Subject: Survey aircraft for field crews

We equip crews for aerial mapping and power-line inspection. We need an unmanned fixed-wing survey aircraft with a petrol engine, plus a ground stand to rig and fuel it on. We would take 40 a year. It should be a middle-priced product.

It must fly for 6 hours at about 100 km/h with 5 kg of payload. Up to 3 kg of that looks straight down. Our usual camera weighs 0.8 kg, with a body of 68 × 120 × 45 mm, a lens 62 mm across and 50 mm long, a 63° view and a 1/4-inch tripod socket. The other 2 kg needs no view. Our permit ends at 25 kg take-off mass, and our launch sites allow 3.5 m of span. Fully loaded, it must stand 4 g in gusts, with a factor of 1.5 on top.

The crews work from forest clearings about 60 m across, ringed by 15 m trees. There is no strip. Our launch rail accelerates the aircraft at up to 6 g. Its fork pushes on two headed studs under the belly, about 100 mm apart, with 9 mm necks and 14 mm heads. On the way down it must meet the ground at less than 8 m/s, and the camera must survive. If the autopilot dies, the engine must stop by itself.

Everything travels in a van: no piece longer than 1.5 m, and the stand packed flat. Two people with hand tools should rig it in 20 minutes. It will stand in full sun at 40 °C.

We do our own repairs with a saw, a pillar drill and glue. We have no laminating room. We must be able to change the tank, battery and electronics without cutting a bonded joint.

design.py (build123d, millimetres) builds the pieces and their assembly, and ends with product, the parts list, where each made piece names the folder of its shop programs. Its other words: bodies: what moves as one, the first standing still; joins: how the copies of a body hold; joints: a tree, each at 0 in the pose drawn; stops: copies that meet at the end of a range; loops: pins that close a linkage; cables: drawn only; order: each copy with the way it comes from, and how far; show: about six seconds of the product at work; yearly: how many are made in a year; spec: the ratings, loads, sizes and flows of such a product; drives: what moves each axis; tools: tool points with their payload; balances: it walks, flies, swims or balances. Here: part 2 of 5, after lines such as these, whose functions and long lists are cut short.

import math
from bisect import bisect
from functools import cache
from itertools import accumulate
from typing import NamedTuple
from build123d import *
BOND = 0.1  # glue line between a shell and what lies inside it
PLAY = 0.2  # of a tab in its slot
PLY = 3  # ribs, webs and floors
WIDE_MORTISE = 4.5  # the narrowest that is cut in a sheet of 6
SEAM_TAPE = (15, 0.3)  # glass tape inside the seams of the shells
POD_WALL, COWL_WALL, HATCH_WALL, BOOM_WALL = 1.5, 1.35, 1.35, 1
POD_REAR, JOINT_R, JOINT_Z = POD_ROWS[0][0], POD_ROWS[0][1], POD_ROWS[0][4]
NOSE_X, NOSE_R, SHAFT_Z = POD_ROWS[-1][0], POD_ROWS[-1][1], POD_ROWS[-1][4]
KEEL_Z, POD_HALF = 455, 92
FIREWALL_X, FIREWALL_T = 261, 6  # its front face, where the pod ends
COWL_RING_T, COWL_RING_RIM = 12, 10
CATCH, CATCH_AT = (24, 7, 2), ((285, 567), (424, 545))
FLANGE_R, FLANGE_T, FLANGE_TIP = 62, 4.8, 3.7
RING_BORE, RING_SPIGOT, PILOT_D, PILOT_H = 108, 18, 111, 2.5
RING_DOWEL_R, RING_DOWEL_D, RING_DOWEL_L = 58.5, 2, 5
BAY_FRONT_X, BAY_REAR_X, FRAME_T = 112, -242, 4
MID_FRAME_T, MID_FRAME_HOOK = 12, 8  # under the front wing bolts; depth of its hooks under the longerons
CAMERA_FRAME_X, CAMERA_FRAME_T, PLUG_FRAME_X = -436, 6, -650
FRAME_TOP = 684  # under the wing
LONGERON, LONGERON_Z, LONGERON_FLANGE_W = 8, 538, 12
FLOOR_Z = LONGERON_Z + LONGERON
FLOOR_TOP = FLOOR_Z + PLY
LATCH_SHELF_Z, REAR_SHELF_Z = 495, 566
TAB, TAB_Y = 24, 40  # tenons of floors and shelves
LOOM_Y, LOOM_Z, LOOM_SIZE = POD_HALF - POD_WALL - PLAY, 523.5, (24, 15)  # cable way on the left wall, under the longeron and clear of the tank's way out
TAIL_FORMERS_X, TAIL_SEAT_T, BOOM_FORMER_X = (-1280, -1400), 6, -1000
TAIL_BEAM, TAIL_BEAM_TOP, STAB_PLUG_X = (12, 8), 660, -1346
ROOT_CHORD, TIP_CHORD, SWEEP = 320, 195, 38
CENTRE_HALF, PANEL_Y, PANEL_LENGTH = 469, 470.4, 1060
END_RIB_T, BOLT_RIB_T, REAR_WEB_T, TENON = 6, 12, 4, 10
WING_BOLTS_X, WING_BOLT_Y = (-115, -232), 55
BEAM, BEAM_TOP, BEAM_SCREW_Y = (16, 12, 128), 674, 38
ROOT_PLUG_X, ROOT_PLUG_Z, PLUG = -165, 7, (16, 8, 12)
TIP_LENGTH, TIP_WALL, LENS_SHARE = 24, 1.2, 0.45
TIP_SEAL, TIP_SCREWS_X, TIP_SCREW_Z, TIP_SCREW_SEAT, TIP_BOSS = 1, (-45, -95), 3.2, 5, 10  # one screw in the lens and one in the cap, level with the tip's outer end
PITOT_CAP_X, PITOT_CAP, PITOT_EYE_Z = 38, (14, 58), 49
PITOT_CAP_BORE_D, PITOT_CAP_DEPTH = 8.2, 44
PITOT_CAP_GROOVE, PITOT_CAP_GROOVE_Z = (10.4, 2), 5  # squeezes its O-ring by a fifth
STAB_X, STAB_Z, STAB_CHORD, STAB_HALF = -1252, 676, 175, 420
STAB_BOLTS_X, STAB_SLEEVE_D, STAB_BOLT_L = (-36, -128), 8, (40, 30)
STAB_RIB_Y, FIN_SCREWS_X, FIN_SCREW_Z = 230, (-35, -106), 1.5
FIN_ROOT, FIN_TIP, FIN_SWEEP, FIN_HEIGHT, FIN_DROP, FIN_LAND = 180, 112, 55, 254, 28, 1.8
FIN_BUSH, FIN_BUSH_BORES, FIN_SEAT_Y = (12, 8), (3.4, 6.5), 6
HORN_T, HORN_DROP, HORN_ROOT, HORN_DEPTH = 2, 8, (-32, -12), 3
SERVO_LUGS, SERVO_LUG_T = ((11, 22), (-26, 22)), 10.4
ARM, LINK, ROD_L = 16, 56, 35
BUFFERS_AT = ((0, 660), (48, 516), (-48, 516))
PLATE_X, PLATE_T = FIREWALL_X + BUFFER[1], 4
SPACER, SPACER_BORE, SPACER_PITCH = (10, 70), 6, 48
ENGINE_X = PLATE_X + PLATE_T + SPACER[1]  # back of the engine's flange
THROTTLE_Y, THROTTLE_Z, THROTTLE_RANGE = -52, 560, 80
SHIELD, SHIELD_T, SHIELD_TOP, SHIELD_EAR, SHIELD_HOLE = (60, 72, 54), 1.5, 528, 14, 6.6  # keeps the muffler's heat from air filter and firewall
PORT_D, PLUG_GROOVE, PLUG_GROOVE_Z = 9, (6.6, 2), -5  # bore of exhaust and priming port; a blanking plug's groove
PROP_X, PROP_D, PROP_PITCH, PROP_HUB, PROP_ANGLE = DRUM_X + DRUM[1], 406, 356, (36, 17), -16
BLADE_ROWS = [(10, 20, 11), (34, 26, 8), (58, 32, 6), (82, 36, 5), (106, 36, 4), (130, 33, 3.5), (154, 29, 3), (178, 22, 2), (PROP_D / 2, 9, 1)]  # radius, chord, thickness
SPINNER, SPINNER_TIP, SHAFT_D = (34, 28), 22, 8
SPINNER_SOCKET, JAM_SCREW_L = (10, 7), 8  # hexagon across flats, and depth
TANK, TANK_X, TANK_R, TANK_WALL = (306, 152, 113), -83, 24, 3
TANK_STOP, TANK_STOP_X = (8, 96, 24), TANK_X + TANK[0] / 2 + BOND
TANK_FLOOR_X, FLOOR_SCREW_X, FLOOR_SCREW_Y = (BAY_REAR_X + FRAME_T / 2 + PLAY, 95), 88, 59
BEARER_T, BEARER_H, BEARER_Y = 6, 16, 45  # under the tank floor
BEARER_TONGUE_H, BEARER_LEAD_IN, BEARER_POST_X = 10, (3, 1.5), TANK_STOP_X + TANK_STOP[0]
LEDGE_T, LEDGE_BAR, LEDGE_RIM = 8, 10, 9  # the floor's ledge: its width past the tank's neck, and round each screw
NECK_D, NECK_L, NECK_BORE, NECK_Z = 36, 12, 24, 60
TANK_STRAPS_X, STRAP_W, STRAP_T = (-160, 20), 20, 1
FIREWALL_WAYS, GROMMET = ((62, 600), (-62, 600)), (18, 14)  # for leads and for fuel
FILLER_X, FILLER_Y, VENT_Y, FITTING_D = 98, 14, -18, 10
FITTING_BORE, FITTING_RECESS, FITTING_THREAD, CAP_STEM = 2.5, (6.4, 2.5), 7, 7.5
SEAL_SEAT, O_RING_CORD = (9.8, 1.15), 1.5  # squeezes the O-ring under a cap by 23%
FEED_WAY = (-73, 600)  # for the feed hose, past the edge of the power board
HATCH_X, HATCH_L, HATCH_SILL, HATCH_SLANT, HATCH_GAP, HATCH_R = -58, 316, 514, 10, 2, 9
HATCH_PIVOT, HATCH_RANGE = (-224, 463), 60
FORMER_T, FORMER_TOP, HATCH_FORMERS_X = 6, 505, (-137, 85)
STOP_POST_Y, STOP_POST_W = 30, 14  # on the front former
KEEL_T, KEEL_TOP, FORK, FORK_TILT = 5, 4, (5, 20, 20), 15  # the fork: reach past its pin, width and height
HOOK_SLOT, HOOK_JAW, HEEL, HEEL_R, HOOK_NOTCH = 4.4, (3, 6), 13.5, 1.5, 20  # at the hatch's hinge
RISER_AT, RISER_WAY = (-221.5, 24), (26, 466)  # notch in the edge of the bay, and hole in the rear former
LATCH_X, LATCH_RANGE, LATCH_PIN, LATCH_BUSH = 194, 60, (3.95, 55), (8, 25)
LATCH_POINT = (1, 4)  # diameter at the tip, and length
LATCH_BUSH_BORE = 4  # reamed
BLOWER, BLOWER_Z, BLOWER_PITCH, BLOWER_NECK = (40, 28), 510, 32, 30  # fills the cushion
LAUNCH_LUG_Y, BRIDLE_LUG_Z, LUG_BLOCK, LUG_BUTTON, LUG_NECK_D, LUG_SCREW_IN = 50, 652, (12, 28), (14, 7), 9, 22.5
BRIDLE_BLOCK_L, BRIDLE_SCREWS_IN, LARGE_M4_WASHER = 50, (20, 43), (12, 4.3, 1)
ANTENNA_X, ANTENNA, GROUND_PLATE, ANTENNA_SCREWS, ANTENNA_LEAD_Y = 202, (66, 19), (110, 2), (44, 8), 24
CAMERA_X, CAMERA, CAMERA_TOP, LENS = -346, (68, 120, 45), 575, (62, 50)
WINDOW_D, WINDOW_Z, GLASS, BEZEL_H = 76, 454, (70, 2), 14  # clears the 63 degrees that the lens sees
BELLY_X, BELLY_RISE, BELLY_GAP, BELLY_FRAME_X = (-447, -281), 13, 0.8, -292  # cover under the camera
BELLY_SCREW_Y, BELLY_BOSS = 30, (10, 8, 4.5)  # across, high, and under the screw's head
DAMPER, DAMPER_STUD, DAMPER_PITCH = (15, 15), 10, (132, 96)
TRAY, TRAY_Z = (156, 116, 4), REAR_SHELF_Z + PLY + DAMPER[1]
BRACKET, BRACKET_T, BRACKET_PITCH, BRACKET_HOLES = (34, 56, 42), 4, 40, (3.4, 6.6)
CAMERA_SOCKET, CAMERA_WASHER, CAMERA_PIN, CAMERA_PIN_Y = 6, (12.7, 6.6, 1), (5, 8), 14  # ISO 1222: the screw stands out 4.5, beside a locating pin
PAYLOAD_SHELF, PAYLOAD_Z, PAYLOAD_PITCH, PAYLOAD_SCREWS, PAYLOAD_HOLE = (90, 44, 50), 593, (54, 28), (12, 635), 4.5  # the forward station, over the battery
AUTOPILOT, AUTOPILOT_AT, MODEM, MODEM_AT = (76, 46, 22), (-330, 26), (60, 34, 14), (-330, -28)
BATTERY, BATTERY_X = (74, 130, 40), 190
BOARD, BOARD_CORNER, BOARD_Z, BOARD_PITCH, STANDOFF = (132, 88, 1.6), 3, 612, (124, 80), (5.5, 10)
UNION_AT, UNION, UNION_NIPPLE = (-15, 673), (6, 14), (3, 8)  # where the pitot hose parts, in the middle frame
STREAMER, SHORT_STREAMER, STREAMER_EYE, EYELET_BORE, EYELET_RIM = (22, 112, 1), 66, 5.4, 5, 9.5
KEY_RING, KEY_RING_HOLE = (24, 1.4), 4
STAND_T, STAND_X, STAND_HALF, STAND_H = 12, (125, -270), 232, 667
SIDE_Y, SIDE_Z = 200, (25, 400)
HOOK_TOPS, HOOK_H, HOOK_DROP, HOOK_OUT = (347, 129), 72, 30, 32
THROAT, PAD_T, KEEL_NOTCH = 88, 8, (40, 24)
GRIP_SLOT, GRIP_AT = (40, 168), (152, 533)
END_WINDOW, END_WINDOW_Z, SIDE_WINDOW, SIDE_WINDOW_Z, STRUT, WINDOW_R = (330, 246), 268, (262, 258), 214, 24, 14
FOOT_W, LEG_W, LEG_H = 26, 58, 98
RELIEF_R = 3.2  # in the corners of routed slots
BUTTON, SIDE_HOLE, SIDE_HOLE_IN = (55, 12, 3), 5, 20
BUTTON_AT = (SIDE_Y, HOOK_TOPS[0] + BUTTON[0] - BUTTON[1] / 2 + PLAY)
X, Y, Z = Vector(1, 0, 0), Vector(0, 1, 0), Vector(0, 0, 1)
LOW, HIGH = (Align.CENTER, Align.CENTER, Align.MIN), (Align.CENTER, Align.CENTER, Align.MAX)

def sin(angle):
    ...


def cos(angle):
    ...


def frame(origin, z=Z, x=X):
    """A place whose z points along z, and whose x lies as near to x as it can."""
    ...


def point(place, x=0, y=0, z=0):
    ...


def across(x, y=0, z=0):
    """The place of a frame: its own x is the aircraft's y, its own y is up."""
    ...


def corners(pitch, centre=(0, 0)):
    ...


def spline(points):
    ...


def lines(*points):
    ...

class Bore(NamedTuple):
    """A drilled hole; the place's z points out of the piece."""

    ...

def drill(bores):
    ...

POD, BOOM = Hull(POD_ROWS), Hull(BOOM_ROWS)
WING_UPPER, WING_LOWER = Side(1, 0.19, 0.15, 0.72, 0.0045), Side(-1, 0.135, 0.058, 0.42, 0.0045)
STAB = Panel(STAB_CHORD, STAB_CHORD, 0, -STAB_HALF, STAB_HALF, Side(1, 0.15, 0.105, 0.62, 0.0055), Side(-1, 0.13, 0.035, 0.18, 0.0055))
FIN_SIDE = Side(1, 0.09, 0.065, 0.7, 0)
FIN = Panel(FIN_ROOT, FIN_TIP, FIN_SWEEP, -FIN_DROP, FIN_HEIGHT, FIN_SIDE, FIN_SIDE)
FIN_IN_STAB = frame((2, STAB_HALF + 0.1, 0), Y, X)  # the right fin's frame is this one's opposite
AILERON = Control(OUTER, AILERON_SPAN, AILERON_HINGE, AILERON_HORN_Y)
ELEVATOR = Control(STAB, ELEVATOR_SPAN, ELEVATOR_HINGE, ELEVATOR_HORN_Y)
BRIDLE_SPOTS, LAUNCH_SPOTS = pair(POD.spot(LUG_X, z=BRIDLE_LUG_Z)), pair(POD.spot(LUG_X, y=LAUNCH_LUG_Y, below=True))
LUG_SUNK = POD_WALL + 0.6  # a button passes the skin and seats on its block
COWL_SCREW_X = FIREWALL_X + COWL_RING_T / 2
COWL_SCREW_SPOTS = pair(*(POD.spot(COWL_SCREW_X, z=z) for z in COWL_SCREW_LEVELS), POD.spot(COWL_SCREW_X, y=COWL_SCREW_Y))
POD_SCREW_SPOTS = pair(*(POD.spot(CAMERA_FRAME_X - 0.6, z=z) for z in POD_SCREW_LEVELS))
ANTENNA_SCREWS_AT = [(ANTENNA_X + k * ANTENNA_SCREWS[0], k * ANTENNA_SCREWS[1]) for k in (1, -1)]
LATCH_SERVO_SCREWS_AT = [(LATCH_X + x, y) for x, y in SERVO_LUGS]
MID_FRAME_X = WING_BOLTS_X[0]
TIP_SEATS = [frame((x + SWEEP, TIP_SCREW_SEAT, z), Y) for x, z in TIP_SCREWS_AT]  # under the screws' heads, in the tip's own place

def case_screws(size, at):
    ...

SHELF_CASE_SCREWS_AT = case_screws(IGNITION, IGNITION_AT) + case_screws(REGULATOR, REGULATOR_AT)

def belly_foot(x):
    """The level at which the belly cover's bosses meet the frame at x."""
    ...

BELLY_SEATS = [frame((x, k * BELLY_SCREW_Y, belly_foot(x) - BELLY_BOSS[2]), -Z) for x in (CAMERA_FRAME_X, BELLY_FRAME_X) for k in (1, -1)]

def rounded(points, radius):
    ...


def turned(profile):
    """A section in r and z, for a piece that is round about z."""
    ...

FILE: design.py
@cache
def tip_body(wall):
    """The rounded wing tip, from y = 0 outward; with a wall, the room in it."""
    wires = []
    for angle in (0, 15, 30, 45, 60, 72, 82):
        y, full = (TIP_LENGTH - wall) * sin(angle) - bool(wall and not angle), cos(angle)
        nose, tail = -2 * wall - 34 * (1 - full), -TIP_CHORD + 16 * wall + 75 * (1 - full) ** 1.5
        shares = [(1 - cos(k * 15)) / 2 for k in range(13)]
        middle = [TIP_CHORD * (WING_UPPER.height(u) - WING_LOWER.height(u)) / 2 for u in shares]
        half = [(TIP_CHORD * (WING_UPPER.height(u) + WING_LOWER.height(u)) / 2) * (1 - wall / 11) * full + 0.3 * u for u in shares]
        upper, lower = ([Vector(nose + (tail - nose) * u, y, m + k * h) for u, m, h in zip(shares, middle, half)] for k in (1, -1))
        wires.append(Wire([spline(upper[::-1] + lower[1:]), *lines(lower[-1], upper[-1])]))
    return Solid.make_loft(wires)


def tip_room():
    """The room in a wing tip, round the bosses of its screws."""
    with BuildPart() as room:
        add(tip_body(TIP_WALL))
        drill([Bore(seat * Pos(0, 0, TIP_LENGTH), TIP_BOSS, 2 * TIP_LENGTH) for seat in TIP_SEATS])
    return room.part


def tip_shell(keep, hand):
    room = tip_room()
    with BuildPart() as tip:
        add(tip_body(0))
        add(room, mode=Mode.SUBTRACT)
        drill([*(Bore(seat, 3.4, TIP_SCREW_SEAT + 1) for seat in TIP_SEATS), *(Bore(seat * Pos(0, 0, TIP_LENGTH), 6.4, TIP_LENGTH) for seat in TIP_SEATS)])
        split(bisect_by=Plane.YZ.offset(-LENS_SHARE * TIP_CHORD + (BOND if keep == Keep.TOP else 0)), keep=keep)
        if hand < 0:
            mirror(about=Plane.XZ, mode=Mode.REPLACE)
    return tip.part


def make_left_tip_cap():
    return tip_shell(Keep.BOTTOM, 1)


def make_right_tip_cap():
    return tip_shell(Keep.BOTTOM, -1)


def make_left_tip_lens():
    return tip_shell(Keep.TOP, 1)


def make_right_tip_lens():
    return tip_shell(Keep.TOP, -1)




def surface_outline(control):
    """Seen from below, in the surface's own frame."""
    own = control.top.inverse()
    inner, outer = ([point(own, *p) for p in control.section(y)] for y in control.span)
    return rounded([(p.X, p.Y) for p in (inner[4], inner[2], outer[2], outer[4])], 2)


def surface_planes(control):
    """The underside and the bevel, in the surface's own frame."""
    inner, outer = ([point(control.top.inverse(), *p) for p in control.section(y)] for y in control.span)
    normals = [(inner[k] - inner[3]).cross(outer[3] - inner[3]) for k in (2, 4)]
    return [Plane(inner[3], z_dir=n * math.copysign(1, n.Z)) for n in normals]


def horn_slot(control):
    """Its outline and the level of its floor, in the surface's own frame."""
    own = control.top.inverse() * control.horn
    a, b = point(own, HORN_ROOT[0], 0, HORN_DEPTH), point(own, HORN_ROOT[1], 0, HORN_DEPTH + 3)
    with BuildSketch() as slot:
        with Locations(((a.X + b.X) / 2, a.Y)):
            SlotOverall(abs(b.X - a.X) + 5, HORN_T + 0.2)
    return slot.face(), min(a.Z, b.Z) - BOND


def control_surface(control, hand):
    """Lies on its upper face, with y along the hinge."""
    slot, floor = horn_slot(control)
    with BuildPart() as surface:
        extrude(surface_outline(control), amount=30, dir=Z)
        for plane in surface_planes(control):
            split(bisect_by=plane, keep=Keep.BOTTOM)
        extrude(Pos(0, 0, floor) * slot, amount=30, dir=Z, mode=Mode.SUBTRACT)
        if hand < 0:
            mirror(about=Plane.XZ, mode=Mode.REPLACE)
    return surface.part


def make_left_aileron():
    return control_surface(AILERON, 1)


def make_right_aileron():
    return control_surface(AILERON, -1)


def make_left_elevator():
    return control_surface(ELEVATOR, 1)


def make_right_elevator():
    return control_surface(ELEVATOR, -1)


def fin_outline():
    """Seen from outside: the right fin, whose own y is up."""
    nose, tail = (lambda y: Vector(FIN.x(0, y) - 0.05, y)), (lambda y: Vector(FIN.x(1, y) + 0.05, y))
    with BuildSketch() as outline:
        with BuildLine():
            edge = Line(nose(FIN_HEIGHT - 1), nose(4))
            belly = Bezier(nose(4), nose(-26), (-16, -31), (-60, -35), tail(-7))
            Polyline(belly @ 1, tail(FIN_HEIGHT - 1), edge @ 0)
        make_face()
        top = outline.vertices().group_by(Axis.Y)[-1].sort_by(Axis.X)
        fillet(top[-1], 12)
        fillet(outline.vertices().group_by(Axis.Y)[-1].sort_by(Axis.X)[0], 4)
    return outline.face()


FIN_SCREWS_AT = [(x - FIN_IN_STAB.position.X, FIN_SCREW_Z) for x in FIN_SCREWS_X]


def fin(hand):
    """Flat toward the stabilizer and cambered outside."""
    wires = []
    for y in (FIN.start - 2, FIN.end + 2):
        curve, tail = [p + Z * FIN_LAND for p in FIN.curve(FIN_SIDE, y)], FIN.on(FIN_SIDE, FIN.x(1, y), y) + Z * FIN_LAND
        wires.append(Wire([spline(curve), *lines(curve[-1], tail, (tail.X, y, 0), (curve[0].X, y, 0), curve[0])]))
    with BuildPart() as blade:
        add(Solid.make_loft(wires, ruled=True))
        extrude(Pos(0, 0, -1) * fin_outline(), amount=20, dir=Z, mode=Mode.INTERSECT)
        with Locations(*FIN_SCREWS_AT):
            Hole((FIN_BUSH[0] + BOND) / 2)
        if hand > 0:
            mirror(about=Plane.XZ, mode=Mode.REPLACE)
    return blade.part


def make_left_fin():
    return fin(1)


def make_right_fin():
    return fin(-1)


def make_propeller():
    """16 x 14 inch, right-handed; its axis is z, with the back of the hub at z = 0."""
    wires = []
    for r, chord, thick in BLADE_ROWS:
        twist = min(math.degrees(math.atan(PROP_PITCH / (math.tau * r))), 30)
        section = Plane((r, 0, 9 + r / 28), x_dir=(0, cos(twist), sin(twist)), z_dir=X)
        back, face = ([Vector(chord / 2 * cos(a), k * thick * sin(a) * (1 + 0.3 * cos(a))) for a in range(0, 181, 30)] for k in (0.65, -0.35))
        wires.append(section * Wire([spline(back), spline(face[::-1])]))
    blade = Solid.make_loft(wires)
    with BuildPart() as propeller:
        Cylinder(PROP_HUB[0] / 2, PROP_HUB[1], align=LOW)
        with PolarLocations(0, 2):
            add(blade)
        with Locations((0, 0, PROP_HUB[1])):
            Cylinder(PROP_HUB[0] / 2 + 1, 10, align=LOW, mode=Mode.SUBTRACT)
        Hole(SHAFT_D / 2 + 0.05)
    return propeller.part


# ---------------------------------------------------------------- stand


def reliefs(points):
    """Round corners for a router: each point with the way to the open side of its corner."""
    with Locations(*[(x + a * RELIEF_R * 0.6, y + b * RELIEF_R * 0.6) for x, y, a, b in points]):
        Circle(RELIEF_R, mode=Mode.SUBTRACT)


def cross_brace(size, centre):
    """Four windows between two diagonal struts."""
    with BuildSketch() as windows:
        Rectangle(*size)
        for k in (1, -1):
            Rectangle(2 * size[0], STRUT, rotation=k * math.degrees(math.atan2(size[1], size[0])), mode=Mode.SUBTRACT)
        fillet(windows.vertices(), WINDOW_R)
    return Pos(centre) * windows.sketch


def cradle(out):
    """The pod's belly and the throat above it, so much wider."""
    belly = [Vector(p.Y, p.Z) for p in POD.points(STAND_X[1], -out) if p.Z < 560][::-1]
    throat = Vector(THROAT + out, 600)
    curve = Edge.make_spline([Vector(0, belly[0].Y), *belly[1:], throat], tangents=[X, Y])
    half = Face(Wire([curve, *lines(throat, (throat.X, STAND_H + 30), (0, STAND_H + 30), (0, belly[0].Y))]))
    return half.fuse(half.mirror(Plane.YZ))


def make_stand_end():
    with BuildPart() as panel:
        with BuildSketch() as face:
            left = [(STAND_HALF - LEG_W, LEG_H), (STAND_HALF - FOOT_W, 0), (STAND_HALF, 0), (STAND_HALF, STAND_H)]
            Polygon(*left, *[(-x, y) for x, y in left[::-1]], align=None)
            add(cradle(PAD_T), mode=Mode.SUBTRACT)
            fillet([v for v in face.vertices() if v.Y > STAND_H - 1 or v.Y < LEG_H + 1], 10)
            with Locations((0, KEEL_Z - PAD_T)):
                RectangleRounded(KEEL_NOTCH[0], 2 * KEEL_NOTCH[1] - 2 * PAD_T, 6, mode=Mode.SUBTRACT)
            with Locations(GRIP_AT, (-GRIP_AT[0], GRIP_AT[1])):
                RectangleRounded(*GRIP_SLOT, WINDOW_R, mode=Mode.SUBTRACT)
            add(cross_brace(END_WINDOW, (0, END_WINDOW_Z)), mode=Mode.SUBTRACT)
            wide, high = STAND_T + 2 * PLAY, HOOK_H + 6
            for x, y in ((k * SIDE_Y, top - HOOK_H + HOOK_DROP + high / 2) for top in HOOK_TOPS for k in (1, -1)):
                with Locations((x, y)):
                    Rectangle(wide, high, mode=Mode.SUBTRACT)
                reliefs([(x + a * wide / 2, y + b * high / 2, -a, -b) for a in (1, -1) for b in (1, -1)])
            with Locations(*[(k * BUTTON_AT[0], BUTTON_AT[1]) for k in (1, -1)]):
                Circle(1.25, mode=Mode.SUBTRACT)
        extrude(amount=STAND_T / 2, both=True)
    return panel.part


def make_stand_side():
    inner, outer = (STAND_X[0] - STAND_X[1] - STAND_T) / 2 - PLAY, (STAND_X[0] - STAND_X[1] + STAND_T) / 2 + PLAY
    with BuildPart() as panel:
        with BuildSketch() as face:
            with Locations((0, sum(SIDE_Z) / 2)):
                Rectangle(2 * inner, SIDE_Z[1] - SIDE_Z[0])
            for top in HOOK_TOPS:
                with Locations((0, top - HOOK_H / 2)):
                    RectangleRounded(2 * (outer + HOOK_OUT), HOOK_H, 10)
                with Locations(*[(k * (inner + outer) / 2, top - HOOK_H + HOOK_DROP) for k in (1, -1)]):
                    Rectangle(outer - inner, HOOK_DROP + 1, align=(Align.CENTER, Align.MAX), mode=Mode.SUBTRACT)
                neck = top - HOOK_H + HOOK_DROP
                reliefs([spot for k in (1, -1) for spot in ((k * inner, neck, k, -1), (k * outer, neck, -k, -1), (k * inner, top, k, 1))])
            add(cross_brace(SIDE_WINDOW, (0, SIDE_WINDOW_Z)), mode=Mode.SUBTRACT)
            holes([(k * (inner - SIDE_HOLE_IN), SIDE_Z[1] - SIDE_HOLE_IN) for k in (1, -1)], SIDE_HOLE)
        extrude(amount=STAND_T / 2, both=True)
    return panel.part


def make_cradle_pad():
    """Lines one half of a cradle and the top of its post."""
    with BuildPart() as pad:
        with BuildSketch() as face:
            add(cradle(PAD_T))
            with Locations((0, STAND_H - 10)):
                Rectangle(2 * THROAT + 2 * PAD_T + 20, 20, align=(Align.CENTER, Align.MIN))
            with Locations((THROAT, STAND_H)):
                Rectangle(STAND_HALF - THROAT - 10, PAD_T, align=Align.MIN)
            with Locations((THROAT + PAD_T + 10, STAND_H - 10)):
                Circle(10, mode=Mode.SUBTRACT)
            add(cradle(0), mode=Mode.SUBTRACT)
            with Locations((KEEL_NOTCH[0] / 2, 0)):
                Rectangle(STAND_HALF, STAND_H + PAD_T, align=Align.MIN, mode=Mode.INTERSECT)
            fillet(face.vertices().group_by(Axis.Y)[-1].sort_by(Axis.X)[0], 16)
        extrude(amount=STAND_T / 2, both=True)
    return pad.part



FIREWALL_MID = FIREWALL_X - FIREWALL_T / 2
LONGERON_Y = POD_HALF - POD_WALL - BOND - LONGERON / 2
LATCH_SERVO_AT = Pos(LATCH_X, 0, LATCH_SHELF_Z + PLY + SERVO_LUG_T / 2)
LATCH_Z = LATCH_SERVO_AT.position.Z - 15
THROTTLE_SERVO_AT = frame((PLATE_X + PLATE_T + SERVO_LUG_T / 2, THROTTLE_Y, THROTTLE_Z), -X, Z)
ENGINE_AT, THROTTLE_AT = Pos(ENGINE_X, 0, SHAFT_Z), Pos(THROTTLE_SERVO_AT.position + X * LINK)
LUG_BLOCKS, BRIDLE_BLOCKS = ([spot * Pos(0, 0, -LUG_SUNK) for spot in spots] for spots in (LAUNCH_SPOTS, BRIDLE_SPOTS))
LUG_SCREWS_AT = [*(point(block, z=-LUG_SCREW_IN) for block in LUG_BLOCKS), *(point(block, z=-depth) for block in BRIDLE_BLOCKS for depth in BRIDLE_SCREWS_IN)]
PAYLOAD_SCREWS_AT = [(k * PAYLOAD_SCREWS[0], PAYLOAD_SCREWS[1]) for k in (1, -1)]
BLOWER_SCREWS_AT = corners((BLOWER_PITCH, BLOWER_PITCH), (0, BLOWER_Z))[::3]
FORK_SCREWS_AT = [(k * 6.6, HATCH_PIVOT[1] + 10) for k in (1, -1)]
BEAM_SCREWS_AT = [(k * BEAM_SCREW_Y, BEAM_TOP - BEAM[1] / 2) for k in (1, -1)]
TAIL_PLUG_Z = 640


def window(centre, size, radius=0):
    with Locations(centre):
        RectangleRounded(*size, radius, mode=Mode.SUBTRACT) if radius else Rectangle(*size, mode=Mode.SUBTRACT)


def holes(points, d):
    with Locations(*points):
        Circle(d / 2, mode=Mode.SUBTRACT)


def mortises(level, ys=(TAB_Y, -TAB_Y), high=PLY + PLAY):
    """For the tenons of a floor whose underside lies at that level."""
    for y in ys:
        window((y, level + (high - PLAY) / 2), (TAB + PLAY, high))


def longeron_notches():
    for k in (1, -1):
        window((k * (LONGERON_Y + LONGERON / 2), LONGERON_Z + LONGERON / 2), (2 * LONGERON + PLAY, LONGERON + PLAY))


def cut_above(level):
    window((0, level + 100), (400, 200))


def cut_below(level):
    window((0, level - 100), (400, 200))


def tape_flats(hull, x, wall):
    """The seam tapes pass over a frame's crown and under its keel."""
    for cut, below in ((cut_above, False), (cut_below, True)):
        cut(point(hull.spot(x, y=SEAM_TAPE[0] / 2, below=below), z=-wall - SEAM_TAPE[1] - 4 * BOND).Z)


def make_firewall():
    with BuildPart() as firewall:
        with BuildSketch():
            add(POD.outline(FIREWALL_MID, POD_WALL + BOND))
            longeron_notches()
            mortises(LATCH_SHELF_Z, high=WIDE_MORTISE)
            mortises(FLOOR_Z, [0], WIDE_MORTISE)
            holes(BUFFERS_AT, 6.4)
            holes([(p.Y, p.Z) for p in LUG_SCREWS_AT] + PAYLOAD_SCREWS_AT, 4.3)
            holes(FIREWALL_WAYS, GROMMET[0])
        extrude(amount=FIREWALL_T / 2, both=True)
    return firewall.part


def edge_threads(spots, own, depth):
    return [Bore(own.inverse() * spot, 3, depth, True) for spot in spots]


COWL_RING_BORES = edge_threads(COWL_SCREW_SPOTS, across(COWL_SCREW_X), COWL_RING_RIM + 4)
POD_SCREW_BORES = edge_threads(POD_SCREW_SPOTS, across(CAMERA_FRAME_X), 17)
FOOT_BAR = 11  # of a frame over the belly cover
CAMERA_FOOT_BORES, BELLY_FRAME_BORES = (edge_threads([seat * Pos(0, 0, -BELLY_BOSS[2]) for seat in seats], across(x), FOOT_BAR)
                                        for seats, x in ((BELLY_SEATS[:2], CAMERA_FRAME_X), (BELLY_SEATS[2:], BELLY_FRAME_X)))
CAMERA_FRAME_BORES = POD_SCREW_BORES + CAMERA_FOOT_BORES


def cowl_ring_face():
    x = FIREWALL_X + COWL_RING_T
    return POD.outline(x, COWL_WALL + 0.25) - POD.outline(x, COWL_WALL + COWL_RING_RIM)


def make_cowl_ring():
    with BuildPart() as ring:
        extrude(cowl_ring_face(), amount=COWL_RING_T / 2, both=True)
        drill(COWL_RING_BORES)
    return ring.part


def make_bay_front_frame():
    with BuildPart() as bulkhead:
        with BuildSketch():
            add(POD.outline(BAY_FRONT_X + FRAME_T / 2, POD_WALL + BOND))
            tape_flats(POD, BAY_FRONT_X + FRAME_T / 2, POD_WALL)
            longeron_notches()
            mortises(LATCH_SHELF_Z)
            mortises(FLOOR_Z, [0])
            mortises(FLOOR_TOP, high=LEDGE_T + PLAY)
            window((LOOM_Y, LOOM_Z), LOOM_SIZE, 3)
            window((0, BOARD_Z), (96, 84), 16)
            holes([FEED_WAY], 14)
            holes([(0, LATCH_Z)], LATCH_BUSH[0])
            holes(corners(BOARD_PITCH, (0, BOARD_Z)), 3.2)
        extrude(amount=FRAME_T / 2, both=True)
    return bulkhead.part


MID_FRAME_BORES = [Bore(frame((k * WING_BOLT_Y, FRAME_TOP, 0), Y), 6, FRAME_TOP - FLOOR_TOP - TANK[2], True) for k in (1, -1)]


def make_middle_frame():
    """Takes the front wing bolts, and with them lift and parachute, round the tank into the shells and the longerons."""
    with BuildPart() as bulkhead:
        with BuildSketch():
            add(POD.outline(MID_FRAME_X - MID_FRAME_T / 2, POD_WALL + BOND))
            cut_above(FRAME_TOP)
            cut_below(LONGERON_Z - MID_FRAME_HOOK)
            window((0, FLOOR_TOP), (TANK[1] + 2, 2 * TANK[2] + 2), TANK_R + 1)
            longeron_notches()
            holes([UNION_AT], UNION[0] + BOND)
        extrude(amount=MID_FRAME_T / 2, both=True)
        drill(MID_FRAME_BORES)
    return bulkhead.part


def make_bay_rear_frame():
    with BuildPart() as bulkhead:
        with BuildSketch():
            add(POD.outline(BAY_REAR_X - FRAME_T / 2, POD_WALL + BOND))
            longeron_notches()
            cut_above(FRAME_TOP)
            window((0, FRAME_TOP), (44, 2 * (FRAME_TOP - BEAM_TOP)), 4)  # for the wing's lead and the pitot hose
            holes(BEAM_SCREWS_AT, 4.3)
            mortises(REAR_SHELF_Z)
            window((LOOM_Y, LOOM_Z), LOOM_SIZE, 3)
            window((0, 602), (124, 46), 14)
            for k in (1, -1):
                window((k * 50, 506), (40, 32), 12)
                window((k * BEARER_Y, FLOOR_Z - BEARER_TONGUE_H / 2), (BEARER_T + 1, BEARER_TONGUE_H + PLAY))
            holes([(0, BLOWER_Z)], BLOWER_NECK + PLAY)
            holes(FORK_SCREWS_AT + BLOWER_SCREWS_AT, 3.2)
        extrude(amount=FRAME_T / 2, both=True)
    return bulkhead.part


def footed_ring(x):
    """A ring in the pod, with a flat foot for the belly cover."""
    rear = x - CAMERA_FRAME_T / 2
    with BuildSketch() as opening:
        add(POD.outline(rear, POD_WALL + 14))
        cut_below(belly_foot(x) + FOOT_BAR)
    with BuildSketch() as face:
        add(POD.outline(rear, POD_WALL + BOND))
        add(opening.sketch, mode=Mode.SUBTRACT)
        cut_below(belly_foot(x))
    return face.face()


def camera_frame_face():
    with BuildSketch() as face:
        add(footed_ring(CAMERA_FRAME_X))
        tape_flats(POD, CAMERA_FRAME_X - CAMERA_FRAME_T / 2, POD_WALL)
        with Locations((0, REAR_SHELF_Z + PLY / 2)):
            Rectangle(160, 15)
        mortises(REAR_SHELF_Z, high=WIDE_MORTISE)
    return face.face()


def make_camera_frame():
    with BuildPart() as bulkhead:
        extrude(camera_frame_face(), amount=CAMERA_FRAME_T / 2, both=True)
        drill(CAMERA_FRAME_BORES)
    return bulkhead.part


def make_belly_frame():
    with BuildPart() as bulkhead:
        with BuildSketch():
            add(footed_ring(BELLY_FRAME_X))
            cut_above(FORMER_TOP)
        extrude(amount=CAMERA_FRAME_T / 2, both=True)
        drill(BELLY_FRAME_BORES)
    return bulkhead.part


def make_plug_frame():
    with BuildPart() as bulkhead:
        with BuildSketch():
            add(POD.outline(PLUG_FRAME_X - PLY / 2, POD_WALL + BOND))
            tape_flats(POD, PLUG_FRAME_X - PLY / 2, POD_WALL)
            window((0, TAIL_PLUG_Z), (PLUG[0] + PLAY, PLUG[1] + PLAY))
            holes([(0, 594)], 62)
        extrude(amount=PLY / 2, both=True)
    return bulkhead.part


def make_longeron():
    with BuildPart() as longeron:
        Box(FIREWALL_X - BAY_REAR_X + FRAME_T / 2, LONGERON, LONGERON, align=(Align.MAX, Align.CENTER, Align.CENTER))
    return longeron.part


def make_longeron_flange():
    """Braces the longeron sideways between the middle and the front frame, and carries the floor's ledge."""
    with BuildPart() as flange:
        Box(BAY_FRONT_X - MID_FRAME_X - (FRAME_T + MID_FRAME_T) / 2 - 1, LONGERON_FLANGE_W, PLY, align=(Align.MAX, Align.CENTER, Align.MIN))
    return flange.part


def floor(rear, front, half, rear_tabs=(TAB_Y, -TAB_Y), front_tabs=(TAB_Y, -TAB_Y)):
    with Locations(((rear + front) / 2, 0)):
        Rectangle(front - rear, 2 * half)
    with Locations(*[(rear, y) for y in rear_tabs], *[(front, y) for y in front_tabs]):
        Rectangle(2 * FRAME_T, TAB)


FLOOR_SCREWS_AT = [(FLOOR_SCREW_X, k * FLOOR_SCREW_Y) for k in (1, -1)]
LEDGE_BORES = [Bore(Pos(x, y, LEDGE_T), 4, LEDGE_T, True) for x, y in FLOOR_SCREWS_AT]


def make_tank_floor():
    """Two screws hold its front end up. With these out it leaves through the parachute bay, and the tank after it."""
    rear, front = TANK_FLOOR_X
    with BuildPart() as plate:
        with BuildSketch():
            with Locations(((rear + front) / 2, 0)):
                RectangleRounded(front - rear, TANK[1], 10)
            for k in (1, -1):
                window((rear, k * BEARER_Y), (2 * TAB + PLAY, BEARER_T + PLAY))
                window((front, k * BEARER_Y), (2 * (front - BEARER_POST_X) + PLAY, BEARER_T + PLAY))
            window((front, 0), (2 * (front - BEARER_POST_X), 2 * LATCH_BUSH[0]), 3)  # passes the latch bush
            holes(FLOOR_SCREWS_AT, 4.5)
            for x in (-205, -52, 20):
                window((x, 0), (56, 72), 16)
        extrude(amount=PLY)
    return plate.part


def make_floor_bearer():
    """Stiffens the tank floor. Its tongue sits dry in the rear frame, its post backs the tank stop, and the straps pass through its notches."""
    rear, front = TANK_FLOOR_X
    through, (run, rise) = BAY_REAR_X - FRAME_T / 2, BEARER_LEAD_IN
    post_top = PLY + TANK_STOP[2]
    tongue = [(rear, 0), (through, 0), (through - run, -rise), (through - run, rise - BEARER_TONGUE_H), (through, -BEARER_TONGUE_H), (rear, -BEARER_TONGUE_H)]
    post = [(front, PLY), ((front + BEARER_POST_X) / 2, post_top), (BEARER_POST_X, post_top), (BEARER_POST_X, 0)]
    with BuildPart() as bearer:
        with BuildSketch():
            Polygon(*tongue, (rear, -BEARER_H), (front, -BEARER_H), *post, align=None)
            with Locations((rear, 0)):
                Rectangle(TAB, PLY, align=Align.MIN)
            for x in TANK_STRAPS_X:
                window((x, 0), (STRAP_W + 2, 3 * STRAP_T), 1)
        extrude(amount=BEARER_T / 2, both=True)
    return bearer.part


def floor_ledge_face():
    rear, front = FLOOR_SCREW_X - LEDGE_RIM, BAY_FRONT_X - FRAME_T / 2
    with BuildSketch() as face:
        floor(rear, front, POD_HALF - 3, rear_tabs=())
        window((rear, 0), (2 * (front - LEDGE_BAR - rear), 2 * (FLOOR_SCREW_Y - LEDGE_RIM)))
        fillet([v for v in face.vertices() if v.X < front - 1 and abs(v.Y) < FLOOR_SCREW_Y], LEDGE_RIM)
    return face.face()


def make_floor_ledge():
    """Lies across both longerons and takes the tank floor's screws; the tank's neck swings between its ears."""
    with BuildPart() as ledge:
        extrude(floor_ledge_face(), amount=LEDGE_T)
        drill(LEDGE_BORES)
    return ledge.part


def make_tank_stop():
    """Keeps the tank from sliding forward when the parachute opens."""
    with BuildPart() as stop:
        Box(*TANK_STOP, align=(Align.MIN, Align.CENTER, Align.MIN))
    return stop.part


def make_battery_floor():
    with BuildPart() as plate:
        with BuildSketch():
            floor(BAY_FRONT_X + FRAME_T / 2, FIREWALL_X - FIREWALL_T, POD_HALF - 3, [0], [0])
            for k in (1, -1):
                window((BATTERY_X + k * (BATTERY[0] + STRAP_T) / 2, 0), (PLY, STRAP_W + 2), 1)
                window((134, k * 54), (30, 54), 6)
                window((242, k * 56), (16, 44), 6)
            window((BATTERY_X, 0), (58, 110), 8)  # the units on the latch shelf come up through it
        extrude(amount=PLY)
    return plate.part


def make_latch_shelf():
    """It spreads the heat of the regulator and the ignition."""
    with BuildPart() as plate:
        with BuildSketch():
            floor(BAY_FRONT_X + FRAME_T / 2, FIREWALL_X - FIREWALL_T, 78)
            window((LATCH_X - LINK / 2, 0), (LINK + 28, 8), 3)  # the servo lifts out with its rod
            holes(LATCH_SERVO_SCREWS_AT, 2.4)
            holes(SHELF_CASE_SCREWS_AT, 3.2)
            window((220, -42), (52, 54), 12)
            window((230, 46), (32, 46), 12)
        extrude(amount=PLY)
    return plate.part

DAMPERS_AT = corners(DAMPER_PITCH, (CAMERA_X, 0))


def make_rear_shelf():
    with BuildPart() as plate:
        with BuildSketch():
            floor(CAMERA_FRAME_X + CAMERA_FRAME_T / 2, BAY_REAR_X - FRAME_T / 2, 80)
            window((CAMERA_X + 2, 0), (104, CAMERA[1] + 10), 8)
            window((-258, 64), (18, 44), 4)
            holes(DAMPERS_AT, 4.3)
        extrude(amount=PLY)
    return plate.part


WING_BEAM_BORES = [*(Bore(Pos(0, k * WING_BOLT_Y, 0), 6, BEAM[1], True) for k in (1, -1)),
                   *(Bore(frame((-BEAM[0] / 2, y, -BEAM[1] / 2), -X), 4, BEAM[0], True) for y, _ in BEAM_SCREWS_AT)]


def make_wing_beam():
    with BuildPart() as beam:
        Box(BEAM[0], BEAM[2], BEAM[1], align=HIGH)
        drill(WING_BEAM_BORES)
    return beam.part


LUG_BLOCK_BORES, BRIDLE_BLOCK_BORES = ([Bore(Location(), 5, 14, True), *(Bore(frame((LUG_BLOCK[0] / 2, 0, -depth), X), 4, LUG_BLOCK[0], True) for depth in depths)]
                                       for depths in ([LUG_SCREW_IN], BRIDLE_SCREWS_IN))


def lug_block(length, bores):
    with BuildPart() as block:
        Box(LUG_BLOCK[0], LUG_BLOCK[0], length, align=HIGH)
        drill(bores)
    return block.part


def make_lug_block():
    """The launcher presses it against the firewall."""
    return lug_block(LUG_BLOCK[1], LUG_BLOCK_BORES)


def make_bridle_block():
    """The bridle pulls it away from the firewall, so it has a long heel and two screws."""
    return lug_block(BRIDLE_BLOCK_L, BRIDLE_BLOCK_BORES)


def lathe_piece(profile, bores=()):
    with BuildPart() as piece:
        revolve(turned(profile), Axis.Z)
        drill(bores)
    return piece.part


LUG_BUTTON_PROFILE = [(2.6, -LUG_SUNK), (LUG_NECK_D / 2 - 0.3, -LUG_SUNK), (LUG_NECK_D / 2, 0.3 - LUG_SUNK), (LUG_NECK_D / 2, LUG_BUTTON[1] - 2), (LUG_BUTTON[0] / 2, LUG_BUTTON[1] - 2),
                      (LUG_BUTTON[0] / 2, LUG_BUTTON[1]), (2.6, LUG_BUTTON[1])]


def make_lug_button():
    """Takes a bridle eye above, and the launcher's fork below."""
    return lathe_piece(LUG_BUTTON_PROFILE)


def joint_ring_profile(wall, mating):
    """z runs from the mating face into the shell; the flange's back is the cone that the band draws on."""
    spigot, end = JOINT_R - wall - 0.12, FLANGE_T + RING_SPIGOT
    return [*mating, (FLANGE_R, 0), (FLANGE_R, FLANGE_TIP), (JOINT_R, FLANGE_T), (spigot, FLANGE_T), (spigot, end - 0.5), (spigot - 0.5, end),
            (spigot - 1.6, end), (spigot - 1.6, FLANGE_T + 1), (RING_BORE / 2, FLANGE_T + 1)]


PILOT_R = PILOT_D / 2 - 0.04
POD_RING_PROFILE = joint_ring_profile(POD_WALL, [(RING_BORE / 2, -PILOT_H), (PILOT_R - 0.5, -PILOT_H), (PILOT_R, 0.5 - PILOT_H), (PILOT_R, 0)])
BOOM_RING_PROFILE = joint_ring_profile(BOOM_WALL, [(RING_BORE / 2, PILOT_H + 0.5), (PILOT_D / 2, PILOT_H + 0.5), (PILOT_D / 2, 0.5), (PILOT_D / 2 + 0.5, 0)])
POD_RING_BORE, BOOM_RING_BORE = (Bore(frame((RING_DOWEL_R, 0, 0), -Z), d, 2.8) for d in (RING_DOWEL_D + 0.05, RING_DOWEL_D + 0.3))


def make_pod_ring():
    return lathe_piece(POD_RING_PROFILE, [POD_RING_BORE])


def make_boom_ring():
    return lathe_piece(BOOM_RING_PROFILE, [BOOM_RING_BORE])


def make_boom_former():
    with BuildPart() as former:
        with BuildSketch():
            add(BOOM.outline(BOOM_FORMER_X - PLY / 2, BOOM_WALL + BOND))
            tape_flats(BOOM, BOOM_FORMER_X - PLY / 2, BOOM_WALL)
            holes([(0, BOOM.row(BOOM_FORMER_X)[3])], 68)
        extrude(amount=PLY / 2, both=True)
    return former.part


def tail_former(x, thick, top):
    with BuildPart() as former:
        with BuildSketch():
            add(BOOM.outline(x - thick / 2, BOOM_WALL + BOND))
            tape_flats(BOOM, x - thick / 2, BOOM_WALL)
            cut_above(top)
            window((0, TAIL_BEAM_TOP - TAIL_BEAM[1] / 2), (TAIL_BEAM[0] + PLAY, TAIL_BEAM[1] + PLAY))
            holes([(0, 638)], 16)
        extrude(amount=thick / 2, both=True)
    return former.part


def make_front_tail_former():
    """Its top is the stabilizer's seat across the span, under the spar and the three middle ribs."""
    return tail_former(TAIL_FORMERS_X[0], TAIL_SEAT_T, STAB_Z + STAB.z(STAB.lower, TAIL_FORMERS_X[0] + TAIL_SEAT_T / 2 - STAB_X, 0))


def make_rear_tail_former():
    return tail_former(TAIL_FORMERS_X[1], PLY, STAB_Z - 8)


TAIL_BEAM_X = (TAIL_FORMERS_X[1] - PLY - STAB_X, TAIL_FORMERS_X[0] + TAIL_SEAT_T / 2 - STAB_X)
TAIL_BEAM_BORES = [Bore(Pos(x, 0, 0), 5, TAIL_BEAM[1], True) for x in STAB_BOLTS_X]


def make_tail_beam():
    with BuildPart() as beam:
        with Locations((sum(TAIL_BEAM_X) / 2, 0, 0)):
            Box(TAIL_BEAM_X[1] - TAIL_BEAM_X[0], *TAIL_BEAM, align=HIGH)
        drill(TAIL_BEAM_BORES)
    return beam.part


# ---------------------------------------------------------------- parachute hatch and latch

HEEL_Z = -HOOK_SLOT / 2 - HEEL_R
FORK_TURN = Rot(0, FORK_TILT, 0)  # nose down, so that its roof is a ramp for the hook's heel
FORK_ROOF = HEEL * sin(HATCH_RANGE - FORK_TILT) + HEEL_Z * cos(HATCH_RANGE - FORK_TILT) + HEEL_R
FORK_SLOT, FORK_DROP = KEEL_T + 0.6, 4.5
FORK_BACK = FORK_TURN.inverse() * frame((BAY_REAR_X + FRAME_T / 2 - HATCH_PIVOT[0], 0, -HATCH_PIVOT[1]), -X, Y)  # on the frame, at the floor's level
FORK_BORES = [Bore(frame((0, FORK[1] / 2, 0), Y), 4.1, FORK[1] / 2), Bore(frame((0, -FORK[1] / 2, 0), -Y), 4, FORK[1] / 2, True),
              *(Bore(FORK_BACK * Pos(y, -z), 3, 11, True) for y, z in FORK_SCREWS_AT)]


def hatch_former_face():
    with BuildSketch() as face:
        add(POD.outline(HATCH_X, HATCH_WALL + 0.18))
        cut_above(FORMER_TOP)
        window((0, HATCH_PIVOT[1] - 10), (KEEL_T + PLAY, 20 + 2 * KEEL_TOP + PLAY))
        for k in (1, -1):
            window((k * 44, 486), (40, 20), 9)
    return face.face()


def make_hatch_front_former():
    """Its two posts meet the tank floor when the keeper's hole is in line with the latch pin."""
    with BuildPart() as former:
        with BuildSketch():
            add(hatch_former_face())
            with Locations(*[(k * STOP_POST_Y, FORMER_TOP) for k in (1, -1)]):
                Rectangle(STOP_POST_W, FLOOR_Z - FORMER_TOP, align=(Align.CENTER, Align.MIN))
            holes([(0, LATCH_Z)], LATCH_BUSH_BORE + 0.2)
        extrude(amount=FORMER_T / 2, both=True)
    return former.part


def make_hatch_rear_former():
    with BuildPart() as former:
        with BuildSketch():
            add(hatch_former_face())
            holes([RISER_WAY], 7)
        extrude(amount=FORMER_T / 2, both=True)
    return former.part


def make_hatch_keel():
    """Joins the hatch's halves, and hooks over the hinge pin. At 60 degrees its heel meets the fork's roof and levers the hook
    along its slot: the short jaw passes the pin's middle at 73 degrees, and is clear of the pin at 87."""
    front, foot = HATCH_FORMERS_X[1] + FORMER_T / 2 - HATCH_PIVOT[0], KEEL_Z + HATCH_WALL + BOND - HATCH_PIVOT[1]
    with BuildPart() as keel:
        with BuildSketch():
            Polygon((-HEEL, HEEL_Z - HEEL_R), (-5, foot), (front, foot), (front, KEEL_TOP), (20, KEEL_TOP), (6, HOOK_JAW[1]), (-HOOK_JAW[0], HOOK_JAW[1]),
                    (-HOOK_JAW[0], 0), (-HEEL, 0), align=None)
            with Locations((-HEEL, HEEL_Z)):
                Circle(HEEL_R)
            with Locations((-HEEL, 0)):
                SlotCenterToCenter(2 * HEEL, HOOK_SLOT, mode=Mode.SUBTRACT)
        extrude(amount=KEEL_T / 2, both=True)
    return keel.part


def make_hinge_fork():
    with BuildPart() as fork:
        with Locations((FORK[0], 0, -FORK_DROP)):
            Box(2 * FORK[1], *FORK[1:], align=(Align.MAX, Align.CENTER, Align.MIN))
        split(bisect_by=Plane(FORK_BACK), keep=Keep.BOTTOM)
        with Locations((0, 0, FORK_ROOF)):
            Box(3 * FORK[1], FORK_SLOT, FORK[2], align=HIGH, mode=Mode.SUBTRACT)
        drill(FORK_BORES)
    return fork.part


LATCH_BUSH_PROFILE = [(LATCH_BUSH_BORE / 2, 2), (6, 2), (6, 0), (LATCH_BUSH[0] / 2 - 0.05, 0), (LATCH_BUSH[0] / 2 - 0.05, 2.5 - LATCH_BUSH[1]),
                      (LATCH_BUSH[0] / 2 - 0.55, 2 - LATCH_BUSH[1]), (LATCH_BUSH_BORE / 2, 2 - LATCH_BUSH[1])]
LATCH_TONGUE = (3, 4)  # beyond and before its eye
LATCH_PIN_PROFILE = [(0, LATCH_TONGUE[0]), (LATCH_PIN[0] / 2, LATCH_TONGUE[0]), (LATCH_PIN[0] / 2, LATCH_TONGUE[0] + LATCH_POINT[1] - LATCH_PIN[1]),
                     (LATCH_POINT[0] / 2, LATCH_TONGUE[0] - LATCH_PIN[1]), (0, LATCH_TONGUE[0] - LATCH_PIN[1])]
LATCH_PIN_BORE = Bore(frame((0, HORN_T / 2, 0), Y), 2.1, HORN_T + 1)


def make_latch_bush():
    return lathe_piece(LATCH_BUSH_PROFILE)


def make_latch_pin():
    with BuildPart() as pin:
        revolve(turned(LATCH_PIN_PROFILE), Axis.Z)
        with Locations(*[(0, k * (HORN_T / 2 + 2), -LATCH_TONGUE[1]) for k in (1, -1)]):
            Box(10, 4, 10, align=LOW, mode=Mode.SUBTRACT)
        drill([LATCH_PIN_BORE])
    return pin.part


# ---------------------------------------------------------------- engine mount, fuel system, equipment

ENGINE_BOLTS_AT = corners((SPACER_PITCH, SPACER_PITCH), (0, SHAFT_Z))
THROTTLE_SCREWS_AT = [(p.Y, p.Z) for p in (point(THROTTLE_SERVO_AT, x, y) for x, y in SERVO_LUGS)]


def engine_plate_face():
    left = [(60, 504), (60, 526), (46, 534), (46, 570), (34, 598), (34, 644), (12, 671)]
    with BuildSketch() as face:
        Polygon(*left, *[(-y, z) for y, z in left[::-1]], align=None)
        fillet(face.vertices(), 6)
        holes(BUFFERS_AT, 6.4)
        holes(ENGINE_BOLTS_AT, 5.5)
        holes([(0, SHAFT_Z), (16, 555)], 38)
        window((0, 518), (56, 12), 5.5)
    return face.face()


def make_engine_plate():
    with BuildPart() as plate:
        extrude(engine_plate_face(), amount=PLATE_T)
        with Locations(*THROTTLE_SCREWS_AT):
            Hole(1.2)
    return plate.part


def tube(d, bore, length, bores=()):
    with BuildPart() as piece:
        with BuildSketch():
            Circle(d / 2)
            Circle(bore / 2, mode=Mode.SUBTRACT)
        extrude(amount=length)
        drill(bores)
    return piece.part


def make_engine_spacer():
    return tube(SPACER[0], SPACER_BORE, SPACER[1])


SPINNER_PROFILE = [(SHAFT_D / 2, 0), (SPINNER[0] / 2, 0), (SPINNER[0] / 2, 5), (SPINNER_TIP / 2, SPINNER[1] - 1), (SPINNER_TIP / 2 - 1, SPINNER[1]),
                   (SPINNER_SOCKET[0] / 2, SPINNER[1]), (SPINNER_SOCKET[0] / 2, SPINNER[1] - SPINNER_SOCKET[1]), (SHAFT_D / 2, SPINNER[1] - SPINNER_SOCKET[1])]


def make_spinner_nut():
    with BuildPart() as spinner:
        revolve(turned(SPINNER_PROFILE), Axis.Z)
        with BuildSketch(Plane.XY.offset(SPINNER[1])):
            RegularPolygon(SPINNER_SOCKET[0] / 2 + 0.05, 6, major_radius=False)
        extrude(amount=-SPINNER_SOCKET[1], mode=Mode.SUBTRACT)
    return spinner.part


def tank_body(inset=0):
    with BuildPart() as body:
        with Locations((0, 0, TANK[2] / 2)):
            Box(*(size - 2 * inset for size in TANK))
        fillet(body.edges(), TANK_R - inset)
        with Locations(across(TANK[0] / 2 - 10, 0, NECK_Z)):
            Cylinder(NECK_D / 2 - inset, NECK_L + 10 - inset, align=LOW)
        fillet(body.edges().filter_by(GeomType.CIRCLE).group_by(Axis.X)[-2].sort_by(SortBy.LENGTH)[-1], 2 + inset)
    return body.part


TANK_BORE = Bore(across(TANK[0] / 2 + NECK_L, 0, NECK_Z), NECK_BORE, 8)


def make_fuel_tank():
    with BuildPart() as tank:
        add(tank_body())
        add(tank_body(TANK_WALL), mode=Mode.SUBTRACT)
        drill([TANK_BORE])
    return tank.part


FITTING_TOP, FITTING_END = 3, -20
FUEL_FITTING_PROFILE = [(FITTING_BORE / 2, FITTING_END), (1.7, FITTING_END), (2.1, FITTING_END + 1.5), (2.1, -12), (FITTING_D / 2, -12), (FITTING_D / 2, 0), (8, 0), (8, FITTING_TOP),
                        (SEAL_SEAT[0] / 2, FITTING_TOP), (SEAL_SEAT[0] / 2, FITTING_TOP - SEAL_SEAT[1]), (FITTING_RECESS[0] / 2, FITTING_TOP - SEAL_SEAT[1]),
                        (FITTING_RECESS[0] / 2, FITTING_TOP - FITTING_RECESS[1]), (3, FITTING_TOP - FITTING_RECESS[1]), (3, -FITTING_THREAD), (FITTING_BORE / 2, -FITTING_THREAD)]


def cap_profile(d, height):
    """With an M6 stem."""
    return [(0, -CAP_STEM), (2.3, -CAP_STEM), (3, 0.7 - CAP_STEM), (3, 0), (d / 2, 0), (d / 2, height - 1), (d / 2 - 1, height), (0, height)]


FILLER_CAP_PROFILE, VENT_PLUG_PROFILE = cap_profile(22, 9), cap_profile(13, 18)
VENT_PLUG_BORE = Bore(frame((6.5, 0, 13), X), KEY_RING_HOLE, 14)
BLANKING_PLUG_PROFILE = [(0, -10), (PORT_D / 2 - 0.6, -10), (PORT_D / 2 - 0.1, -9), (PORT_D / 2 - 0.1, 0), (7, 0), (7, 8), (6, 9), (0, 9)]
BLANKING_PLUG_BORE = Bore(frame((7, 0, 4.5), X), KEY_RING_HOLE, 15)
PITOT_CAP_PROFILE = [(PITOT_CAP_BORE_D / 2, 0), (PITOT_CAP[0] / 2 - 0.5, 0), (PITOT_CAP[0] / 2, 0.5), (PITOT_CAP[0] / 2, PITOT_CAP[1] - 6), (9.5, PITOT_CAP[1] - 5), (9.5, PITOT_CAP[1]),
                     (0, PITOT_CAP[1]), (0, PITOT_CAP_DEPTH), (PITOT_CAP_BORE_D / 2, PITOT_CAP_DEPTH)]
PITOT_CAP_BORE = Bore(frame((PITOT_CAP[0] / 2, 0, PITOT_EYE_Z), X), KEY_RING_HOLE, PITOT_CAP[0] + 1)
BEZEL_PROFILE = [(GLASS[0] / 2 + 0.1, 0), (WINDOW_D / 2 - 0.6, 0), (WINDOW_D / 2 - 0.1, 0.5), (WINDOW_D / 2 - 0.1, BEZEL_H), (GLASS[0] / 2 - 2, BEZEL_H), (GLASS[0] / 2 - 2, 4), (GLASS[0] / 2 + 0.1, 4)]


def make_fuel_fitting():
    return lathe_piece(FUEL_FITTING_PROFILE)


def make_filler_cap():
    return lathe_piece(FILLER_CAP_PROFILE)


def make_vent_plug():
    return lathe_piece(VENT_PLUG_PROFILE, [VENT_PLUG_BORE])


def make_blanking_plug():
    """Keeps dirt out of the engine on the ground; its O-ring grips the port."""
    with BuildPart() as plug:
        revolve(turned(BLANKING_PLUG_PROFILE), Axis.Z)
        with BuildSketch(Plane.XY.offset(PLUG_GROOVE_Z)):
            Circle(PORT_D)
            Circle(PLUG_GROOVE[0] / 2, mode=Mode.SUBTRACT)
        extrude(amount=PLUG_GROOVE[1] / 2, both=True, mode=Mode.SUBTRACT)
        drill([BLANKING_PLUG_BORE])
    return plug.part


def make_pitot_cap():
    with BuildPart() as cap:
        revolve(turned(PITOT_CAP_PROFILE), Axis.Z)
        with Locations((0, 0, PITOT_CAP_GROOVE_Z)):
            Cylinder(PITOT_CAP_GROOVE[0] / 2, PITOT_CAP_GROOVE[1], mode=Mode.SUBTRACT)
        drill([PITOT_CAP_BORE])
    return cap.part


def make_window_bezel():
    return lathe_piece(BEZEL_PROFILE)


def streamer(length):
    with BuildPart() as flag:
        with BuildSketch():
            with Locations((0, EYELET_RIM)):
                RectangleRounded(STREAMER[0], length, 2, align=(Align.CENTER, Align.MAX))
            Circle(STREAMER_EYE / 2, mode=Mode.SUBTRACT)
        extrude(amount=STREAMER[2] / 2, both=True)
    return flag.part


def make_streamer():
    return streamer(STREAMER[1])


def make_short_streamer():
    return streamer(SHORT_STREAMER)


CAMERA_BASE_X = CAMERA_X - CAMERA[0] / 2
CAMERA_SCREW_Z = CAMERA_TOP - CAMERA[2] / 2
BRACKET_SCREWS_AT = [(CAMERA_BASE_X - 22, k * BRACKET_PITCH / 2) for k in (1, -1)]
CAMERA_PIN_BORE = Bore(across(0, CAMERA_PIN_Y, CAMERA_SCREW_Z - TRAY_Z), CAMERA_PIN[0] + BOND, BRACKET_T)


def make_equipment_tray():
    with BuildPart() as tray:
        with BuildSketch():
            with Locations((CAMERA_X, 0)):
                RectangleRounded(*TRAY[:2], 12)
            holes(DAMPERS_AT, 4.3)
            holes(case_screws(AUTOPILOT, AUTOPILOT_AT) + case_screws(MODEM, MODEM_AT) + BRACKET_SCREWS_AT, 3.2)
            window((CAMERA_BASE_X + 4, 0), (12, 20), 4)
            for at, wide in ((AUTOPILOT_AT, 34), (MODEM_AT, 26)):
                window(at, (30, wide), 8)
        extrude(amount=TRAY[2])
    return tray.part


def bent_angle(reach, width, drop, t):
    """Its outer corner lies on the y axis."""
    with BuildPart() as angle:
        with BuildSketch(Plane.XZ) as section:
            Polygon((0, 0), (-reach, 0), (-reach, -t), (-t, -t), (-t, -drop), (0, -drop), align=None)
            fillet(section.vertices().sort_by_distance((0, 0, 0))[1], t)
            fillet(section.vertices().sort_by_distance((0, 0, 0))[0], 2 * t)
        extrude(amount=width / 2, both=True)
    return angle.part


SHIELD_HOLES_AT = [(y, z - SHIELD_TOP) for y, z in BUFFERS_AT[1:]]
SHIELD_EARS = (2 * SHIELD_HOLES_AT[0][0] + SHIELD_EAR, SHIELD_EAR)


def make_heat_shield():
    """Its ears lie under the nuts of the two lower engine mounts."""
    with BuildPart() as shield:
        add(bent_angle(*SHIELD, SHIELD_T))
        with BuildSketch(Plane.YZ):
            with Locations((0, SHIELD_HOLES_AT[0][1])):
                SlotOverall(*SHIELD_EARS)
            holes(SHIELD_HOLES_AT, SHIELD_HOLE)
        extrude(amount=-SHIELD_T)
    return shield.part


def make_camera_bracket():
    """Its corner lies under the tray, at the camera's base."""
    with BuildPart() as bracket:
        add(bent_angle(*BRACKET, BRACKET_T))
        with Locations(*[(x - CAMERA_BASE_X, y) for x, y in BRACKET_SCREWS_AT]):
            Hole(BRACKET_HOLES[0] / 2)
        with Locations(across(0, 0, CAMERA_SCREW_Z - TRAY_Z)):
            Hole(BRACKET_HOLES[1] / 2)  # 1/4-20 camera screw, ISO 1222
        drill([CAMERA_PIN_BORE])
    return bracket.part


PAYLOAD_BORES = [Bore(Pos(x, y, 0), 4, BRACKET_T, True) for x, y in corners(PAYLOAD_PITCH, (-PAYLOAD_SHELF[0] / 2 - 8, 0))]


def make_payload_shelf():
    """Takes the part of a heavy payload that needs no window. Its leg stands on the firewall, and it comes out by the hand hole."""
    with BuildPart() as shelf:
        add(bent_angle(*PAYLOAD_SHELF, BRACKET_T))
        with Locations(*[across(0, y, PAYLOAD_Z - z) for y, z in PAYLOAD_SCREWS_AT]):
            Hole(PAYLOAD_HOLE / 2)
        drill(PAYLOAD_BORES)
    return shelf.part


def make_ground_plate():
    with BuildPart() as plate:
        with BuildSketch():
            Circle(GROUND_PLATE[0] / 2)
            holes([(x - ANTENNA_X, y) for x, y in ANTENNA_SCREWS_AT], 3.2)
            holes([(0, ANTENNA_LEAD_Y)], 5)
        extrude(amount=GROUND_PLATE[1])
    return plate.part


def make_power_board():
    with BuildPart() as board:
        with BuildSketch():
            RectangleRounded(*BOARD[:2], BOARD_CORNER)
            holes(corners(BOARD_PITCH), 3.2)
        extrude(amount=BOARD[2])
    return board.part


def make_cowl_catch():
    with BuildPart() as catch:
        with BuildSketch():
            SlotOverall(*CATCH[:2])
            Circle(1.6, mode=Mode.SUBTRACT)
        extrude(amount=CATCH[2])
    return catch.part


def make_stand_button():
    """Hangs over a hook and keeps the side panel from lifting: the hook meets its square end in line with the screw."""
    length, width, thick = BUTTON
    with BuildPart() as button:
        with BuildSketch() as face:
            Circle(width / 2)
            Rectangle(width, length - width / 2, align=(Align.CENTER, Align.MAX))
            fillet(face.vertices().group_by(Axis.Y)[0], 2)
            Circle(1.9, mode=Mode.SUBTRACT)
        extrude(amount=thick / 2, both=True)
    return button.part


# ---------------------------------------------------------------- inside the wing and the stabilizer

CENTRE_ROOT_Y, PANEL_ROOT_Y, PANEL_TIP_Y = CENTRE_HALF - END_RIB_T / 2, END_RIB_T / 2, PANEL_LENGTH - END_RIB_T / 2
STAB_TIP_Y = STAB_HALF - END_RIB_T / 2
